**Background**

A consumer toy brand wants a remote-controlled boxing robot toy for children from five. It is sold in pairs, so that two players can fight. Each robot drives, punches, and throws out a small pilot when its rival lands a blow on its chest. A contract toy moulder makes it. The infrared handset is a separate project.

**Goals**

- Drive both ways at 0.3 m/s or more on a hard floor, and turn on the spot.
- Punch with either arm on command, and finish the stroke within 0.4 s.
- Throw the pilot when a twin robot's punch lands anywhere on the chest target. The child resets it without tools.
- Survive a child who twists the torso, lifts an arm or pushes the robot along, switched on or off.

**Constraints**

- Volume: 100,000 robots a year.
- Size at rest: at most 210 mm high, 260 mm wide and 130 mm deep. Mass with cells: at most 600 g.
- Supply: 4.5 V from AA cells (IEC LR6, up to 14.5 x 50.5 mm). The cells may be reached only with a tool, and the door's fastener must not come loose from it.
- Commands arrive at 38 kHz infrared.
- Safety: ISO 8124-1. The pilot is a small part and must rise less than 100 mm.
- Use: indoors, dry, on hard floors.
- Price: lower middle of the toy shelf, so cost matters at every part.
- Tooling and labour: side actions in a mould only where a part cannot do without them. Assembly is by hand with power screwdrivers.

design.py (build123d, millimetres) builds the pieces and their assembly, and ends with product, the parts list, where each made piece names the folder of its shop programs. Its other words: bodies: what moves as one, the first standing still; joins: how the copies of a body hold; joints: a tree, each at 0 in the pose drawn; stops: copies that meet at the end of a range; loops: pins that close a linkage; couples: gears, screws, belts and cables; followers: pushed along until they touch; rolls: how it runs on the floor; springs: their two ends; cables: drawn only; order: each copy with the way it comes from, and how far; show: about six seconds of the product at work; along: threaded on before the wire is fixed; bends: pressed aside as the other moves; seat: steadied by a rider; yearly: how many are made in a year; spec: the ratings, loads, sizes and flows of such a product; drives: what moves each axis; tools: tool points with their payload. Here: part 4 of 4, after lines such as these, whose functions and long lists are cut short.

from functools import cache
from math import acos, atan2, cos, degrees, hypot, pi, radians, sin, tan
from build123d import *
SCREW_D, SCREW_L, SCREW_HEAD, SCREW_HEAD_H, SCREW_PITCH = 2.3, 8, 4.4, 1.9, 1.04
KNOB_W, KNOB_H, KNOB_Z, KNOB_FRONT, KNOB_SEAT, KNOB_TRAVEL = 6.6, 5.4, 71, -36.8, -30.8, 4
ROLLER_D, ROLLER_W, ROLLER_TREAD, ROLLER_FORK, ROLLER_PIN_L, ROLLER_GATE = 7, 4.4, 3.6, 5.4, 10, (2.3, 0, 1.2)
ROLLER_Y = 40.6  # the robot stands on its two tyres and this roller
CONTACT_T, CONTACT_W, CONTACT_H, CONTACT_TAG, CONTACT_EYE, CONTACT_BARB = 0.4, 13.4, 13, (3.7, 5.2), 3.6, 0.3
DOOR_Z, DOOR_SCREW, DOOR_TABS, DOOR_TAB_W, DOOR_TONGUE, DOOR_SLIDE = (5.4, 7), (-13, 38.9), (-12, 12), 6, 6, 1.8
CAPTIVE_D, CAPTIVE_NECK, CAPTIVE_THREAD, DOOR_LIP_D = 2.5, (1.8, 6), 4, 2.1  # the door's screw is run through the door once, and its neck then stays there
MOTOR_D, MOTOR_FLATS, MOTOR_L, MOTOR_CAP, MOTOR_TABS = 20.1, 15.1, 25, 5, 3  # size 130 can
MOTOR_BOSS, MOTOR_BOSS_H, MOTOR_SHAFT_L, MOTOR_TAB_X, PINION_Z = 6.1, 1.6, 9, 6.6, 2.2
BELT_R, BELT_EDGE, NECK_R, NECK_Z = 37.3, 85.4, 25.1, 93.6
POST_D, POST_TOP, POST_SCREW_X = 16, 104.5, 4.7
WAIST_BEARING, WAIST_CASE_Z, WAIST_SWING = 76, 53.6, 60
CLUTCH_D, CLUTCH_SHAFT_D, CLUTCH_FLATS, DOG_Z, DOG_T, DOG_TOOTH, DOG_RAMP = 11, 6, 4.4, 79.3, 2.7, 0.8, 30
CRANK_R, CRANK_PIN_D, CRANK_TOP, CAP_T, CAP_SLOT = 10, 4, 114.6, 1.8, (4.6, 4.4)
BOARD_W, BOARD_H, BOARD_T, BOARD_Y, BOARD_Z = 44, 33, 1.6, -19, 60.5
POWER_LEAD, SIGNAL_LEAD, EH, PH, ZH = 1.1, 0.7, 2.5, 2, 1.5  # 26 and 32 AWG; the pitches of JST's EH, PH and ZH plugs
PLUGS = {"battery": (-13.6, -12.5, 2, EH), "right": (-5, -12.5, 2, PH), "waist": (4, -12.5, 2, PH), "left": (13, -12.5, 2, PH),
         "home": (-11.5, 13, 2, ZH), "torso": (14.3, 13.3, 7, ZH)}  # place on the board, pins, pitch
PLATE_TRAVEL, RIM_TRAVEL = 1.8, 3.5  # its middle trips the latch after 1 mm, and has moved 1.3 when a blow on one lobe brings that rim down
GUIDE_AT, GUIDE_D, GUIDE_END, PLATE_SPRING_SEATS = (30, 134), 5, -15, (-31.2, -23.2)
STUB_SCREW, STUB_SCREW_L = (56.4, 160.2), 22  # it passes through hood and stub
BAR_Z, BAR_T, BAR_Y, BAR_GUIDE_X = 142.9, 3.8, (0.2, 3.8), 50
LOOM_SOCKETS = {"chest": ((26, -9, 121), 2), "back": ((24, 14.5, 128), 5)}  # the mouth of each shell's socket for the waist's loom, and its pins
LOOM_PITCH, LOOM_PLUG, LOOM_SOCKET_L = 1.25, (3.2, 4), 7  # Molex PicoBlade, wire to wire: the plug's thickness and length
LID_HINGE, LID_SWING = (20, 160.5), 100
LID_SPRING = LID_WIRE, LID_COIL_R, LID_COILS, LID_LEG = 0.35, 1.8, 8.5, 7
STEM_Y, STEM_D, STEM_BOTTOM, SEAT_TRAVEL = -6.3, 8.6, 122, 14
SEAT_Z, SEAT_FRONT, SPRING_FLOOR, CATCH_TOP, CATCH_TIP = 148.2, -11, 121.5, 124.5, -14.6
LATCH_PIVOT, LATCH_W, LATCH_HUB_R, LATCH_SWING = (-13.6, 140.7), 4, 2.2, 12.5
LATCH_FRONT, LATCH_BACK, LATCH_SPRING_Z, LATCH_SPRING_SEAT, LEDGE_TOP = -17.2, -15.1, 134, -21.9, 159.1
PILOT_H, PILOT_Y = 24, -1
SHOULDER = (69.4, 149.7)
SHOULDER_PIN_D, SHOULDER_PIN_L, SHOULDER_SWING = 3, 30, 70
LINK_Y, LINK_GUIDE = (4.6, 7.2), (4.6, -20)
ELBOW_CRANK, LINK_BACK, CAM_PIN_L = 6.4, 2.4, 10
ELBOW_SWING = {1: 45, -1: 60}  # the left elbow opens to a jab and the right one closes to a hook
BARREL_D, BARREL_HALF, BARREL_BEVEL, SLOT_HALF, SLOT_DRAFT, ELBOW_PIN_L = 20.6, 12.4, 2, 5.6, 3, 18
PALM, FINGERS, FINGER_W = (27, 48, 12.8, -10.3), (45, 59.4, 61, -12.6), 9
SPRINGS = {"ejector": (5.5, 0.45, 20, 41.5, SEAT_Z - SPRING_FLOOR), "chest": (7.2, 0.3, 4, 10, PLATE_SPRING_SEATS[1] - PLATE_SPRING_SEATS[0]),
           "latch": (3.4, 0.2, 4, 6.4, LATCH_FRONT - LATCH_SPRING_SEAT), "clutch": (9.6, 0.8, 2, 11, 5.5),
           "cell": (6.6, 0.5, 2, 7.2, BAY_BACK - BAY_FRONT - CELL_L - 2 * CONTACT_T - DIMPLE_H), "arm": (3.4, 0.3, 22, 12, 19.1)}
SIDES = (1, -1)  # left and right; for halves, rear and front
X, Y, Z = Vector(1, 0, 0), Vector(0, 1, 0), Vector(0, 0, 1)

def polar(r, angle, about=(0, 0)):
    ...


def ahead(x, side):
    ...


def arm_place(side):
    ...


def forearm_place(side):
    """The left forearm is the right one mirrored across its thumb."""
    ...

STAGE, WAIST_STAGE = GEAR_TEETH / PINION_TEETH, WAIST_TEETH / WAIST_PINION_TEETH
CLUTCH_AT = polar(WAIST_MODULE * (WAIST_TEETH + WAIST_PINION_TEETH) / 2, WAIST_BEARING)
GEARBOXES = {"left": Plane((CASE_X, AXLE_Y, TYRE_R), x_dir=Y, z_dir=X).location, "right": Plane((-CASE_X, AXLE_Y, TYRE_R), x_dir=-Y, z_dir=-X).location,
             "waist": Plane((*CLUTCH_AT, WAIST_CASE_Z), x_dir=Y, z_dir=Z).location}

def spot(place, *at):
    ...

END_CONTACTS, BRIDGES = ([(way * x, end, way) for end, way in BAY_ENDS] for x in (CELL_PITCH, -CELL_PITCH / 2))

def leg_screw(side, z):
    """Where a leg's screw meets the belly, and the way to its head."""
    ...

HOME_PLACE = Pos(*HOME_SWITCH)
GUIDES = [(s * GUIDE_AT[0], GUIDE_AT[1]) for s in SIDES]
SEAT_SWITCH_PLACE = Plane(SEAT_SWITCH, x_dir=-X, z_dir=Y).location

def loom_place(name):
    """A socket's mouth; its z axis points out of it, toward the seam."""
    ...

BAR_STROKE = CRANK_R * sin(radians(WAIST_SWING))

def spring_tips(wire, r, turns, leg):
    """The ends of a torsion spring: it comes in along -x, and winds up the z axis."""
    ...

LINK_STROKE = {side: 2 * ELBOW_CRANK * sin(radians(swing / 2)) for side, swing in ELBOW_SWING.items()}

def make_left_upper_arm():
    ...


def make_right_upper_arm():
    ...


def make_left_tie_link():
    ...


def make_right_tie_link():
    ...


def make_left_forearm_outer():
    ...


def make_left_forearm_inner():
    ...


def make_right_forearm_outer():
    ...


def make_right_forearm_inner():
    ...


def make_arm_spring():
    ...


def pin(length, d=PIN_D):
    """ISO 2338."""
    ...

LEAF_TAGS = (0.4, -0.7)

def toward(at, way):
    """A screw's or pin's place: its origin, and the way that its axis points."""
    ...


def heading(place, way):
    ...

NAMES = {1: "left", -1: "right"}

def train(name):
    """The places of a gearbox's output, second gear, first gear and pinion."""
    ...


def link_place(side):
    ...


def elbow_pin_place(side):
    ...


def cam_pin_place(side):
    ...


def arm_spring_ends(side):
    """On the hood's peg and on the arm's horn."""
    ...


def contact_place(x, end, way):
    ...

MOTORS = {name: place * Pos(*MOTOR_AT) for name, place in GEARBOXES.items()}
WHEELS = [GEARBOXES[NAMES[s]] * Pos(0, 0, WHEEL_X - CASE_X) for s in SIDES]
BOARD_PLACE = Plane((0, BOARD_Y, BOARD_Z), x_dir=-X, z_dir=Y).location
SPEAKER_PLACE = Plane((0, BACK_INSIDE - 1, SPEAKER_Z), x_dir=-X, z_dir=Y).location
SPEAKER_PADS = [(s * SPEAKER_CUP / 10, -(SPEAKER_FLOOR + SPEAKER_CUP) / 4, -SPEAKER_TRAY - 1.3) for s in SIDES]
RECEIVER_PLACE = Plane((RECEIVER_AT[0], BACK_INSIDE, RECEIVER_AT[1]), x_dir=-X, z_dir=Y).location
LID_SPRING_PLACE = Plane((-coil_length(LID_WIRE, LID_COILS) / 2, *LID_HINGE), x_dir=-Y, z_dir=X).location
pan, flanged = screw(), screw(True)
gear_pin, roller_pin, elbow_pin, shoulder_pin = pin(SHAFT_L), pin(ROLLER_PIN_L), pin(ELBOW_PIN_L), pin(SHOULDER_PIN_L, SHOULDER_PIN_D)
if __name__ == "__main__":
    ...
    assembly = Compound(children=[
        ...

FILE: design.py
        *[toward((s * SHOULDER[0], -SHOULDER_PIN_L / 2, SHOULDER[1]), Y) * shoulder_pin for s in SIDES],  # Shoulder pin
        *[cam_pin_place(s) * pin(CAM_PIN_L) for s in SIDES],  # Cam pin
        *[toward(a, b - a) * make_arm_spring() for a, b in map(arm_spring_ends, SIDES)],  # Arm spring
        arm_place(1) * make_left_upper_arm(),  # Left upper arm-1
        arm_place(-1) * make_right_upper_arm(),  # Right upper arm-1
        link_place(1) * make_left_tie_link(),  # Left tie link-1
        link_place(-1) * make_right_tie_link(),  # Right tie link-1
        *[arm_place(s) * toward((s * LINK_GUIDE[0], LINK_Y[1] + 0.15, LINK_GUIDE[1]), Y) * flanged for s in SIDES],  # Tie link screw
        forearm_place(1) * make_left_forearm_outer(),  # Left forearm outer-1
        forearm_place(1) * make_left_forearm_inner(),  # Left forearm inner-1
        forearm_place(-1) * make_right_forearm_outer(),  # Right forearm outer-1
        forearm_place(-1) * make_right_forearm_inner(),  # Right forearm inner-1
        *[elbow_pin_place(s) * elbow_pin for s in SIDES],  # Elbow pin
        *[forearm_place(s) * toward((0, 0, -SLOT_HALF - 2.4), -Z) * pan for s in SIDES],  # Elbow screw
    ])


# ---------------------------------------------------------------- the product

def xyz(v):
    return [round(a, 3) for a in Vector(v)]


def copies(name, *numbers):
    return [f"{name}-{n}" for n in numbers or (1,)]


def each(*names):
    return [f"{name}-1" for name in names]


def made(material, finish, *names, **more):
    return {name: {"folder": name.lower().replace(" ", "_"), "material": material, "finish": finish, **more} for name in names}


def bought(what, *names, **more):
    return {name: {"bought": what, **more} for name in names}


def joint(name, kind, on, at, axis, span=None, moves=None, **more):
    return {"name": name, "type": kind, "on": on, "moves": moves or name, "at": xyz(at), "axis": xyz(axis), **({"range": list(span)} if span else {}), **more}


def put(what, way=None, travel=30, **more):
    return {"put": [what] if isinstance(what, str) else what, **({"from": xyz(way), "travel": travel} if way else {}), **more}


def wound(copy, place, sizes, fixed, moving):
    a, b = (xyz(spot(place, *tip)) for tip in spring_tips(*sizes))
    return {"copy": copy, "from": [fixed, a], "to": [moving, b]}


def handed(name, side):
    return f"{NAMES[side].title()} {name}-1"


GREY, BLUE, BLACK, NATURAL = "#cfd0d2 plastic", "#1545b5 plastic", "#17171a plastic", "#ecebe4 plastic"
MOTOR = "small brushed DC motor 130, 6 V, 12500 rpm"
SWITCH = "slide switch SPDT, 12.7 x 6.9, 4 mm travel, lever 4"
LEAF_SWITCH = "leaf switch, normally open, 16 V 0.5 A"
SPEAKER = "small loudspeaker 28 x 5, 32 ohm, 0.25 W"
SPEAKER_PARTS = each("Speaker basket", "Speaker cone", "Speaker gasket", "Speaker terminals")
BOXES = list(enumerate(GEARBOXES, 1))
ARMS = list(enumerate(SIDES, 1))

pieces = {
    **made("ABS", GREY, "Left leg cover", "Right leg cover", "Torso front", "Torso rear", "Helmet", "Left hood front", "Left hood rear", "Right hood front", "Right hood rear"),
    **made("ABS", BLUE, "Chest plate", "Left forearm outer", "Left forearm inner", "Right forearm outer", "Right forearm inner"),
    **made("ABS", BLACK, "Base front", "Base rear", "Belt collar", "Chassis", "Battery door", "Power slider", "Visor", "Ejector frame"),
    **made("PA6", BLACK, "Left upper arm", "Right upper arm"),
    **made("ABS", "#5c5a5c plastic", "Wheel"),
    **made("ABS", NATURAL, "Gear case"),
    **made("acetal (POM)", NATURAL, "Gear cover", "Cluster gear", "Clutch cup", "Waist pinion", "Crank cap", "Punch bar", "Ejector seat", "Latch"),
    **made("PA6", NATURAL, "Motor pinion", "Wheel gear", "Clutch gear", "Clutch dog", "Waist hub"),
    **made("acetal (POM)", BLACK, "Left tie link", "Right tie link", "Roller"),
    **made("TPE", "black rubber", "Tyre"),
    **made("PVC", BLUE, "Pilot"),
    **made("brass C260", "nickel", "End contact", "Bridge contact"),
    **made("spring steel", "steel", *(f"{name.title()} spring" for name in SPRINGS if name != "cell")),
    **made("spring steel", "nickel", "Cell spring"),
    **made("spring steel", "steel", "Lid spring", flexible=True),
    **made("FR4", "green", "Board"),
    **bought("TAPPING 2.3x8", *(f"{name} screw" for name in ("Leg cover", "Base", "Gear cover", "Wheel gearbox", "Wheel", "Board", "Waist gearbox", "Crank cap",
                                                              "Leaf switch", "Torso", "Ejector frame", "Visor", "Hood", "Elbow"))),
    **bought(f"TAPPING 2.3x{STUB_SCREW_L}", "Stub screw"),
    **bought("washer-head thread-forming screw 2.3 x 8, flange 7.5", "Clutch screw", "Chest screw", "Tie link screw", material="steel", finish="zinc steel", grams=0.55,
             threads=[{"male": True, "d": SCREW_D, "pitch": -SCREW_PITCH, "from": [0, 0, 0], "to": [0, 0, -SCREW_L]}]),
    **bought("knurled steel pin 2 x 10", "Roller pin", "Latch pin", "Cam pin", material="steel", finish="zinc steel", grams=0.24),
    **bought("knurled steel pin 2 x 18", "Lid pin", material="steel", finish="zinc steel", grams=0.44),
    **bought("ISO2338 2x16", "Gear pin"),
    **bought("ISO2338 2x18", "Elbow pin"),
    **bought("ISO2338 3x30", "Shoulder pin"),
    **bought("captive pan head screw M2.5 x 10, necked shank, thread 4 long", "Door screw", material="steel", finish="zinc steel", grams=0.47,
             threads=[{"male": True, "d": CAPTIVE_D, "pitch": 0.45, "from": [0, 0, -CAPTIVE_NECK[1]], "to": [0, 0, -CAPTIVE_NECK[1] - CAPTIVE_THREAD]}]),
    **bought("INSERT M2.5x4", "Door insert"),
    **{f"{name.title()} {part}": {"bought": f"wire-to-wire {part}, 1.25 mm pitch, {pins}-way, keyed, 1 A", "material": "PA6", "finish": NATURAL, "grams": round(grams * pins, 2)}
       for name, (_, pins) in LOOM_SOCKETS.items() for part, grams in (("socket", 0.05), ("plug", 0.025))},
    **bought("CELL AA", "Cell", grams=23),
    **bought(MOTOR, "Motor", material="steel", finish="zinc steel", grams=16.6),
    **bought(MOTOR, "Motor shaft", material="steel", finish="steel", grams=0.27),
    **bought("ceramic disc capacitor 100 nF 50 V", "Motor capacitor", material="ceramic", finish="#c98a3c plastic", grams=0.15),
    **bought(SWITCH, "Power switch", material="zinc steel", finish="zinc steel", grams=1.54),
    **bought(SWITCH, "Power switch lever", material="pom", finish="black plastic", grams=0.3),
    **bought(LEAF_SWITCH, "Leaf switch", material="PA6", finish="black plastic", grams=0.2),
    **bought(LEAF_SWITCH, "Leaf switch blade", material="phosphor bronze", finish="brass", grams=0.04, flexible=True),
    **bought(SPEAKER, "Speaker basket", material="zinc steel", finish="zinc steel", grams=5.2),
    **bought(SPEAKER, "Speaker cone", material="paper or polyester film", finish="black", grams=0.16, flexible=True),
    **bought(SPEAKER, "Speaker gasket", material="grey board", finish="grey", grams=0.08),
    **bought(SPEAKER, "Speaker terminals", material="epoxy board with solder pads", finish="green", grams=0.03),
    **bought("infrared receiver module 38 kHz, 940 nm, 2.7 to 5.5 V", "Infrared receiver", material="epoxy", finish="black plastic", grams=0.4),
}

bodies = {
    "base": each("Base front"),
    "power": each("Power slider", "Power switch lever"),
    "clutch": each("Clutch gear", "Clutch cup", "Clutch spring", "Clutch dog", "Waist pinion", "Clutch screw"),
    "torso": each("Waist hub", "Torso front", "Torso rear", "Infrared receiver", "Ejector frame", "Ejector spring", "Latch pin", "Latch spring", "Lid pin", "Lid spring") + SPEAKER_PARTS
    + each("Chest socket", "Chest plug", "Back socket", "Back plug")
    + copies("Torso screw", 1, 2, 3, 4) + [handed(f"hood {half}", s) for s in SIDES for half in ("front", "rear")]
    + [copy for name in ("Ejector frame screw", "Chest spring", "Hood screw", "Stub screw", "Shoulder pin", "Cam pin", "Arm spring") for copy in copies(name, 1, 2)]
    + ["Leaf switch-2", "Leaf switch blade-2", "Leaf switch screw-2"],
    "punch bar": each("Punch bar"),
    "chest": each("Chest plate") + copies("Chest screw", 1, 2),
    "latch": each("Latch"),
    "seat": each("Ejector seat"),
    "pilot": each("Pilot"),
    "lid": each("Helmet", "Visor", "Visor screw"),
    "roller": each("Roller"),
}
TRIPPED = {"chest": PLATE_TRAVEL}
joints = [
    joint("power", "slide", "base", (0, KNOB_SEAT, KNOB_Z), -X, (0, KNOB_TRAVEL)),
    joint("waist", "hinge", "base", (0, 0, NECK_Z), Z, (-WAIST_SWING, WAIST_SWING), "torso"),
    joint("clutch", "hinge", "base", (*CLUTCH_AT, DOG_Z), Z),
    joint("punch bar", "slide", "torso", (0, sum(BAR_Y) / 2, BAR_Z), X, (-BAR_STROKE, BAR_STROKE)),
    joint("chest", "slide", "torso", (0, GUIDE_END, GUIDE_AT[1]), Y, (0, PLATE_TRAVEL)),  # it can also rock by two and a half degrees
    joint("latch", "hinge", "torso", (0, *LATCH_PIVOT), -X, (0, LATCH_SWING)),
    joint("lid", "hinge", "torso", (0, *LID_HINGE), -X, (0, LID_SWING), after=TRIPPED, holds_by=each("Latch", "Helmet")),
    joint("seat", "slide", "torso", (0, STEM_Y, SEAT_Z), Z, (0, SEAT_TRAVEL), after={**TRIPPED, "lid": LID_SWING}, holds_by=each("Helmet", "Ejector seat")),
    joint("pilot", "slide", "seat", (0, PILOT_Y, SEAT_Z), Z, (0, 100), after={**TRIPPED, "lid": LID_SWING}, loose=True),
    joint("roller", "hinge", "base", (0, ROLLER_Y, ROLLER_D / 2), X),
]
couples = [{"follows": "clutch", "drive": "waist", "ratio": -WAIST_STAGE, "between": each("Waist pinion", "Waist hub")}]
loops = [{"between": ["punch bar", "base"], "type": "slot", "at": [0, -CRANK_R, CRANK_TOP - 2], "axis": [0, 0, 1], "along": [0, 1, 0]}]
followers = [{"joint": "latch", "between": each("Latch", "Chest plate"), "toward": -1}]
stops = [{"joint": "waist", "at": s * WAIST_SWING, "between": each("Waist hub", "Belt collar")} for s in SIDES] + [
    {"joint": "chest", "at": 0, "between": each("Chest screw", "Torso front")},
    {"joint": "chest", "at": PLATE_TRAVEL, "between": each("Chest plate", "Torso front")},
    {"joint": "latch", "at": 0, "between": each("Latch", "Ejector frame")},
    {"joint": "lid", "at": LID_SWING, "between": each("Helmet", "Ejector frame")},
    {"joint": "seat", "at": SEAT_TRAVEL, "between": each("Ejector seat", "Latch")}]
springs = [
    {"copy": "Ejector spring-1", "from": ["torso", [0, STEM_Y, SPRING_FLOOR]], "to": ["seat", [0, STEM_Y, SEAT_Z]]},
    {"copy": "Latch spring-1", "from": ["torso", [0, LATCH_SPRING_SEAT, LATCH_SPRING_Z]], "to": ["latch", [0, LATCH_FRONT, LATCH_SPRING_Z]]},
    wound("Lid spring-1", LID_SPRING_PLACE, LID_SPRING, "torso", "lid"),
    *({"copy": f"Chest spring-{k}", "from": ["chest", [x, PLATE_SPRING_SEATS[0], z]], "to": ["torso", [x, PLATE_SPRING_SEATS[1], z]]} for k, (x, z) in enumerate(GUIDES, 1))]
joins = [["Power switch-1", "Board-1", "solder"], ["Power switch lever-1", "Power slider-1", "press"], ["Speaker gasket-1", "Torso rear-1", "glue"], ["Infrared receiver-1", "Torso rear-1", "glue"],
         ["Latch pin-1", "Ejector frame-1", "press"], ["Lid pin-1", "Ejector frame-1", "press"],
         ["Roller pin-1", "Chassis-1", "press"], ["Door insert-1", "Chassis-1", "press"],
         ["Chest socket-1", "Torso front-1", "glue"], ["Back socket-1", "Torso rear-1", "glue"], ["Chest plug-1", "Chest socket-1", "press"], ["Back plug-1", "Back socket-1", "press"],
         *([f"{kind} contact-{k}", "Chassis-1", "press"] for kind in ("End", "Bridge") for k in (1, 2)),  # held by their barbs
         *([f"Cell spring-{k}", plate, "solder"] for k, plate in enumerate(("Bridge contact-2", "Bridge contact-1", "End contact-2"), 1))]
order = []

for k, name in BOXES:  # each gearbox: three stages of 42 to 10
    out, axis = heading(GEARBOXES[name], Z), Z if name == "waist" else X
    last, gear = ("clutch", "Clutch gear-1") if name == "waist" else (f"{name} wheel", f"Wheel gear-{k}")
    wheels = copies("Cluster gear", 2 * k, 2 * k - 1) + copies("Motor pinion", k)
    order += [{"group": f"{name} motor", "steps": [put([f"Motor-{k}", f"Motor shaft-{k}"]), put(wheels[2], out, 12), put(f"Motor capacitor-{k}", -out, 10)]},
              {"group": f"{name} gearbox", "steps": [put(f"Gear case-{k}"), put(f"@{name} motor", -out), put(copies("Gear pin", 3 * k - 2, 3 * k - 1, 3 * k), out, 20),
                                                     *(put(copy, out, 20) for copy in (wheels[1], wheels[0], gear)), put(f"Gear cover-{k}", out, 35), put(copies("Gear cover screw", 2 * k - 1, 2 * k), out, 15)]}]
    for stage, wheel, place in zip(("second gear", "first gear", "rotor"), wheels, train(name)[1:]):
        bodies[f"{name} {stage}"] = [wheel]
        joints.append(joint(f"{name} {stage}", "hinge", "base", place.position, axis))
        couples.append({"follows": f"{name} {stage}", "drive": last, "ratio": -STAGE, "between": [wheel, gear]})
        last, gear = f"{name} {stage}", wheel
    bodies[f"{name} rotor"] += copies("Motor shaft", k)
    joins += [[f"Motor pinion-{k}", f"Motor shaft-{k}", "press"], [f"Motor-{k}", f"Gear case-{k}", "press"], [f"Motor capacitor-{k}", f"Motor-{k}", "solder"],
              *([copy, f"Gear case-{k}", "press"] for copy in copies("Gear pin", 3 * k - 2, 3 * k - 1, 3 * k))]

for k, side in ARMS:
    name, arm, link, hood = NAMES[side], handed("upper arm", side), handed("tie link", side), handed("hood rear", side)
    outer, inner, out = handed("forearm outer", side), handed("forearm inner", side), heading(forearm_place(side), Z)
    peg_end, horn_end = arm_spring_ends(side)
    bent, straight = (0, ELBOW_SWING[side])[::side]
    bodies |= {f"{name} wheel": [f"{piece}-{k}" for piece in ("Wheel gear", "Wheel", "Tyre", "Wheel screw")], f"{name} upper arm": [arm, f"Tie link screw-{k}"],
               f"{name} tie link": [link], f"{name} forearm": [outer, inner, f"Elbow pin-{k}", f"Elbow screw-{k}"]}
    joints += [joint(f"{name} wheel", "hinge", "base", WHEELS[k - 1].position, X),
               joint(f"{name} shoulder", "hinge", "torso", arm_place(side).position, Y * -side, (0, SHOULDER_SWING), f"{name} upper arm"),
               joint(f"{name} tie link", "slide", f"{name} upper arm", arm_place(side).position + Y * sum(LINK_Y) / 2, heading(arm_place(side), Z * side), (0, LINK_STROKE[side])),
               joint(f"{name} elbow", "hinge", f"{name} upper arm", forearm_place(side).position, out, (0, ELBOW_SWING[side]), f"{name} forearm")]
    followers += [{"joint": f"{name} shoulder", "between": [arm, "Punch bar-1"], "toward": -1}]
    # Each pin works in its slot as one rung of a lantern pinion in a rack; the ratio is even within the slot's play
    couples += [{"follows": f"{name} tie link", "drive": f"{name} shoulder", "ratio": LINK_STROKE[side] / SHOULDER_SWING, "between": [link, f"Cam pin-{k}"]},
                {"follows": f"{name} elbow", "drive": f"{name} tie link", "ratio": ELBOW_SWING[side] / LINK_STROKE[side], "between": [f"Elbow pin-{k}", link]}]
    stops += [{"joint": f"{name} shoulder", "at": at, "between": [arm, handed("hood front", side)]} for at in (0, SHOULDER_SWING)]
    stops += [{"joint": f"{name} elbow", "at": at, "between": [outer, arm]} for at in (bent, straight)]
    springs += [{"copy": f"Arm spring-{k}", "from": ["torso", xyz(peg_end)], "to": [f"{name} upper arm", xyz(horn_end)]}]
    joins += [[f"Tyre-{k}", f"Wheel-{k}", "press"], [inner, outer, "press"], [f"Cam pin-{k}", hood, "press"]]  # the tyre is stretched on between flange and bead
    order += [{"group": f"{name} wheel", "steps": [put(f"Wheel-{k}"), put(f"Tyre-{k}", X * -side, 15)]},
              {"group": f"{name} arm", "steps": [put(arm), put(link, Y, 20), put(f"Tie link screw-{k}", Y, 20)]},
              # The spring goes over two pegs that both point up at the assembler; the hood's front then caps them
              {"group": f"{name} shoulder", "steps": [put(hood), *(put(what, -Y, 45) for what in (f"Cam pin-{k}", f"Shoulder pin-{k}", f"@{name} arm", f"Arm spring-{k}", handed("hood front", side))),
                                                      put(f"Hood screw-{k}", Y, 35), put(outer, out, 40), put(f"Elbow pin-{k}", -out), put(inner, -out, 50), put(f"Elbow screw-{k}", -out, 20)]}]

# Gears, clutch, waist journal, punch bar, tie links and the chest plate's guides are greased as they go in
order += [
    {"group": "rear bridge", "steps": [put("Bridge contact-2"), put("Cell spring-1", -Y, 10)]},
    {"group": "front bridge", "steps": [put("Bridge contact-1"), put("Cell spring-2", Y, 10)]},
    {"group": "minus contact", "steps": [put("End contact-2"), put("Cell spring-3", -Y, 10)]},
    {"group": "chassis", "steps": [put("Chassis-1"), put("Door insert-1", Z, 15), *(put(what, -Z) for what in ("End contact-1", "@minus contact", "@front bridge", "@rear bridge")), put("Roller-1", -Z, 15),
                                   put("Roller pin-1", X, 45), put("@left gearbox", Z, 40), put("@right gearbox", Z, 40),
                                   put(copies("Wheel gearbox screw", 1, 2), X, 15), put(copies("Wheel gearbox screw", 3, 4), -X, 15),
                                   *(step for k, side in ARMS for step in (put(f"@{NAMES[side]} wheel", X * side), put(f"Wheel screw-{k}", X * side, 20)))]},
    {"group": "board", "steps": [put("Board-1"), put(each("Power switch", "Power switch lever"), -Y, 10), put("Power slider-1", -Y, 10)]},
    {"group": "waist drive", "steps": [put("@waist gearbox"), *(put(copy, Z) for copy in each("Clutch cup", "Clutch spring", "Clutch dog", "Waist pinion", "Clutch screw"))]},
    # The loom's two upper plugs (8 x 3.2 at most) are fed up through the post before the cap goes on
    {"group": "belt", "steps": [put("Belt collar-1"), put("@waist drive", -Z, 40), put(copies("Waist gearbox screw", 1, 2), Z, 40), put("Waist hub-1", Z),
                                put(each("Leaf switch", "Leaf switch blade"), Z), put("Leaf switch screw-1", Z), put("Crank cap-1", Z, 15), put(copies("Crank cap screw", 1, 2), Z, 20)]},
    {"group": "lid", "steps": [put("Helmet-1"), put("Visor-1", -Y), put("Visor screw-1", -Z, 35)]},
    # It is drawn cocked, but built with nothing to hold: the seat stands up on its slack spring, and the lid lies open on a spring that rests in its cradle
    {"group": "ejector", "steps": [put("Ejector frame-1"), put("Ejector spring-1", Z, 40), put("Ejector seat-1", Z, 45), put("Pilot-1", Z), put("Lid spring-1", Z, 15), put("@lid", Z), put("Lid pin-1", X, 35),
                                   put("Latch-1", turn={"at": [0, *LATCH_PIVOT], "axis": [-1, 0, 0], "angle": LATCH_SWING - 2}, path=[[0, 0, -6.5], [0, -20, 0]]), put("Latch pin-1", X, 25)]},
    {"group": "chest", "steps": [put("Torso front-1"), put(copies("Chest spring", 1, 2), -Y, 15), put("Chest plate-1", -Y), put(copies("Chest screw", 1, 2), Y),
                                 put(["Leaf switch-2", "Leaf switch blade-2"], Y), put("Leaf switch screw-2", Y), put("Chest socket-1", Y), put("Latch spring-1", Y),
                                 put("@ejector", Y, 40), put(copies("Ejector frame screw", 1, 2), Y, 40)]},

    {"group": "back", "steps": [put("Torso rear-1"), put(SPEAKER_PARTS, -Y, 35), put("Infrared receiver-1", -Y, 35), put("Back socket-1", -Y), put("Back plug-1", -Y)]},
    put("Base front-1"),
    *(step for k, side in ARMS for way in [leg_screw(side, 0)[1]] for step in (put(handed("leg cover", side), -way, 60), put(copies("Leg cover screw", 2 * k - 1, 2 * k), way, 50))),
    put("@board", Y, 40), put(copies("Board screw", 1, 2), Y), put("@chassis", Y, 45),
    put("@belt", path=[[0, 0, 3], [0, 50, 0]]),  # its leads are plugged from above while it stands 40 mm back; their slack folds behind the board
    put("Base rear-1", Y, 60), put(copies("Base screw", 1, 2, 3, 4), Y, 60),
    put("@chest", -Y, 80), put("Chest plug-1", Y), put("Punch bar-1", Y, 50), put("@back", Y, 40), put(copies("Torso screw", 1, 2, 3, 4), Y, 40),
    *(step for k, side in ARMS for step in (put(f"@{NAMES[side]} shoulder", X * side, 40), put(f"Stub screw-{k}", Y, 45))),
    *(put(copy, -Z, 25) for copy in copies("Cell", 1, 2, 3)), put("Battery door-1", path=[[0, DOOR_SLIDE, 0], [0, 0, -15]]), put("Door screw-1", -Z, 15),
]


def plug(name, pin_number):
    """Where a lead ends on the board, and where it leaves its plug."""
    x, y, pins, pitch = PLUGS[name]
    return [spot(BOARD_PLACE, x + (pin_number - (pins + 1) / 2) * pitch, y, BOARD_T + rise) for rise in (0, 6.5)]


def lead(d, colour, in_base, in_torso=()):
    points = [Vector(p) for p in (*in_base, *in_torso)]
    runs = [(b - a).normalized() for a, b in zip(points, points[1:])]
    ways = [runs[0], runs[0], *((a + b).normalized() for a, b in zip(runs[1:], runs[2:])), runs[-1]]
    return {"d": d, "finish": f"{colour} plastic", "through": [["base" if k < len(in_base) else "torso", xyz(p), xyz(way)] for k, (p, way) in enumerate(zip(points, ways))]}


def motor_lead(name, pin_number, colour, terminal, *way):
    return lead(POWER_LEAD, colour, [*plug(name, pin_number), *way, spot(MOTORS[name], terminal * MOTOR_TAB_X, -0.8 * (name == "waist"), 0.6 - MOTOR_L - MOTOR_TABS)])


def loom_pin(name, k, *levels):
    """Points along one way of a socket in the torso and its plug."""
    return [spot(loom_place(name), (k - (LOOM_SOCKETS[name][1] + 1) / 2) * LOOM_PITCH, 0, level) for level in levels]


def loom_lead(pin_number, colour, name, k, *way):
    """One of seven, which lie round each other in the waist's hollow post."""
    (x, y), start = polar(SIGNAL_LEAD + 0.05, 60 * pin_number) if pin_number != 4 else (0, 0), plug("torso", pin_number)
    slack = [(start[0].X, -8.6, 72), (-17.5, -9, 62), (-11, -11, 55.5), (-3.5, -9.5, 62), (-1.5, -6.5, 73)]
    in_base = [*start, slack[0], *(Vector(p) + Vector(x, y, 0) for p in slack[1:]), (x, y - 1, 80), (x, y + 3.2, 93), (x, y + CAP_SLOT[0], POST_TOP + 1), (x, y + 7.6, POST_TOP + 4.4)]
    return lead(SIGNAL_LEAD, colour, in_base, [*(Vector(p) + Vector(x, 0, y) for p in way), *loom_pin(name, k, 4, 1)])


def shell_lead(colour, name, k, *way):
    """From a shell's socket to the part that it serves."""
    return lead(SIGNAL_LEAD, colour, [], [*loom_pin(name, k, -LOOM_SOCKET_L, -LOOM_SOCKET_L - 1.6), *way])


# Supply: one rail, 4.5 V from three AA cells, 0.8 A running and 1.7 A with all motors stalled. The cells' plug J1 (JST EH, 3 A) fits no other
# socket. From it, plus goes through a resettable 1.1 A fuse, a transistor against reversed cells and the slide switch to the bridges and the
# controller, so that the slider stops everything. A 5.6 V zener diode behind the switch takes what the motors give when the robot is pushed.
# Left, right and waist motor (0.6 A each, stalled): a MOSFET bridge (3 A) each, which rests open, so that a pushed wheel turns freely, and a
# resettable fuse each: a wheel's holds 0.25 A and trips by 0.55 A, against a jam; the waist's, whose motor reverses at every punch and is kept from
# stalling by the clutch, holds 0.5 A and trips by 1 A. Plugs J2 to J4 (JST PH, 2 A), 26 AWG pairs.
# Waist home switch: J5 (JST ZH, 1 A), 32 AWG pair. Seat switch, infrared receiver (1 mA) and speaker (0.11 A, from a transistor and 10 ohm):
# J6 (JST ZH), a loom of seven 32 AWG leads through the waist, and a plug and socket in each half of the torso.
# The receiver has the pins of a VS1838B or TSOP38238: facing its lens, from the left, signal (yellow), ground (black) and supply (red).
# There are no brakes, encoders or fans. The handset, the controller's program and the housings of the plugs on the board are left out
TAGS = [spot(contact_place(*at), 0, CONTACT_EYE, CONTACT_T) for at in END_CONTACTS]
cables = [
    lead(POWER_LEAD, "red", [*plug("battery", 1), (15, -5.6, 43), (14.8, -8.5, 35), (14.6, -15, 27), TAGS[0]]),
    lead(POWER_LEAD, "black", [*plug("battery", 2), (8.5, -5.5, 47.5), (-2, -5, 45), (-10, -2, 39), (-14, 9, 28.5), (-14.6, 25, 26), TAGS[1]]),
    motor_lead("left", 1, "red", -1, (-12, -4, 44.5), (-10.5, -0.6, 37.5), (-7, -0.1, 34.3)),
    motor_lead("left", 2, "blue", 1, (-14, 2, 46), (-12.5, 11, 38), (-8, 13, 34.3)),
    motor_lead("right", 1, "red", -1, (7.5, -6, 43.5), (10, -9.5, 38), (8, -13, 34.7)),
    motor_lead("right", 2, "blue", 1, (6, -6, 43.5), (12, -12, 39), (12, -22.5, 35.5), (7.5, -26.8, 34.2)),
    motor_lead("waist", 1, "red", -1, (-3, -5, 47), (-9, 3, 46.5), (-13, 12, 46), (-7, 17, 47.5), (5, 14, 46.5), (11, 16.5, 45), (11.5, 21, 36), (9.5, 23.5, 28.5), (5, 23.8, 26.3)),
    motor_lead("waist", 2, "blue", 1, (-5, -5, 47.5), (-11, 2.5, 48), (-14.5, 12, 47.5), (-7, 15, 49), (5, 12, 48), (12.5, 17, 47), (13, 29, 37), (10.5, 36, 28.5), (5.5, 37, 26.3)),
    *(lead(SIGNAL_LEAD, "white", [*plug("home", k), (13 - 1.5 * k, -8.6, 71), (15 - k, -9, 62), (9, -10.5, 56 + k), (4 + k, -10, 63), (2 + k, -10, 75 + k), (-5, -11, 78 + k), (-12.4, -12.6, 79 + k),
                                  (-12.4, tag.Y + 0.6, 82.2), (-12.4, tag.Y, 85.5), tag])
      for k, y in enumerate(LEAF_TAGS, 1) for tag in [spot(HOME_PLACE, -4.4, y, 1.2)]),
    *(loom_lead(k, "white", "chest", k, (7, 13, 110), (16, 11, 114), (24, 4, 120)) for k in (1, 2)),
    *(loom_lead(k, colour, "back", way, (6, 15, 109.8), (14, 15, 113), (17, 11, 124), (20, 9, 135), (29, 8, 137), (30, 7, 131))
      for k, (colour, way) in enumerate((("yellow", 3), ("black", 2), ("red", 1), ("green", 4), ("green", 5)), 3)),
    *(shell_lead("white", "chest", k, (22, -18, tag.Z), (19.8, -15.4, tag.Z), tag) for k, y in enumerate(LEAF_TAGS, 1) for tag in [spot(SEAT_SWITCH_PLACE, -4.6, y, 2)]),
    *(shell_lead(colour, "back", k, (leg.X, 23.6, 133), leg + Vector(0, 0, -4), leg)
      for k, colour in enumerate(("red", "black", "yellow"), 1) for leg in [spot(RECEIVER_PLACE, (2 - k) * 2.5, -7.3, -1.8)]),
    *(shell_lead("green", "back", k, (21 + k, 23.2, 126 - k), (18, 20.6, 124.5 - k), (8, 18.4, 124.5 - k), (tag.X, 18.4, tag.Z - 0.3), tag) for k, at in zip((4, 5), SPEAKER_PADS[::-1]) for tag in [spot(SPEAKER_PLACE, *at)]),
]

product = {
    "name": "Remote-controlled boxing robot toy",
    "yearly": 100000,
    "pieces": pieces,
    "bodies": bodies,
    "joins": joins,
    "joints": joints,
    "stops": stops,
    "loops": loops,
    "couples": couples,
    "followers": followers,
    "springs": springs,
    # Cam and seat press their blades 1 and 1.7 mm aside; the blades are drawn unbent
    "bends": [["Leaf switch blade-1", "Waist hub-1"], ["Leaf switch blade-2", "Ejector seat-1"]],
    "rolls": {"along": [0, -1, 0], "wheels": [[f"{NAMES[side]} wheel", f"Tyre-{k}"] for k, side in ARMS] + [["roller", "Roller-1"]]},
    # At 4.5 V a motor runs 8900 rpm free, and gives 0.7 mN m at its best and 2.2 stalled behind its fuse: through 74 to 1 at 73 % and 194 to 1 at 66 %.
    # The waist's clutch slips at 0.17 to 0.22 N m greased (friction 0.1 to 0.15), and at 0.5 dry (0.4). A punch asks 0.03 N m greased, 0.06 dry.
    "drives": [*({"joint": f"{NAMES[side]} wheel", "by": [f"Motor-{k}", f"Motor shaft-{k}"], "rated": 0.038, "peak": 0.12, "speed": 660} for k, side in ARMS),
               {"joint": "waist", "by": ["Motor-3", "Motor shaft-3"], "rated": 0.09, "peak": 0.16, "speed": 220}],
    "tools": [{"on": handed("forearm inner", side), "at": xyz(spot(forearm_place(side), ahead(FINGERS[1], side), 0, 0)), "payload_kg": 0} for side in SIDES],
    "cables": cables,
    "order": order,
    "show": [{"move": {"power": KNOB_TRAVEL}, "seconds": 0.3}, {"move": {"roll": 120}, "seconds": 1},
             *({"move": {"waist": angle}, "seconds": seconds} for angle, seconds in ((WAIST_SWING, 0.5), (-WAIST_SWING, 0.9), (WAIST_SWING, 0.9), (0, 0.5))),
             {"move": TRIPPED, "seconds": 0.3}, {"move": {"lid": LID_SWING}, "seconds": 0.5}, {"move": {"seat": SEAT_TRAVEL}, "seconds": 0.3}, {"move": {"pilot": 100}, "seconds": 0.8}],
    "spec": {"grams": 480, "volts": 4.5},
}
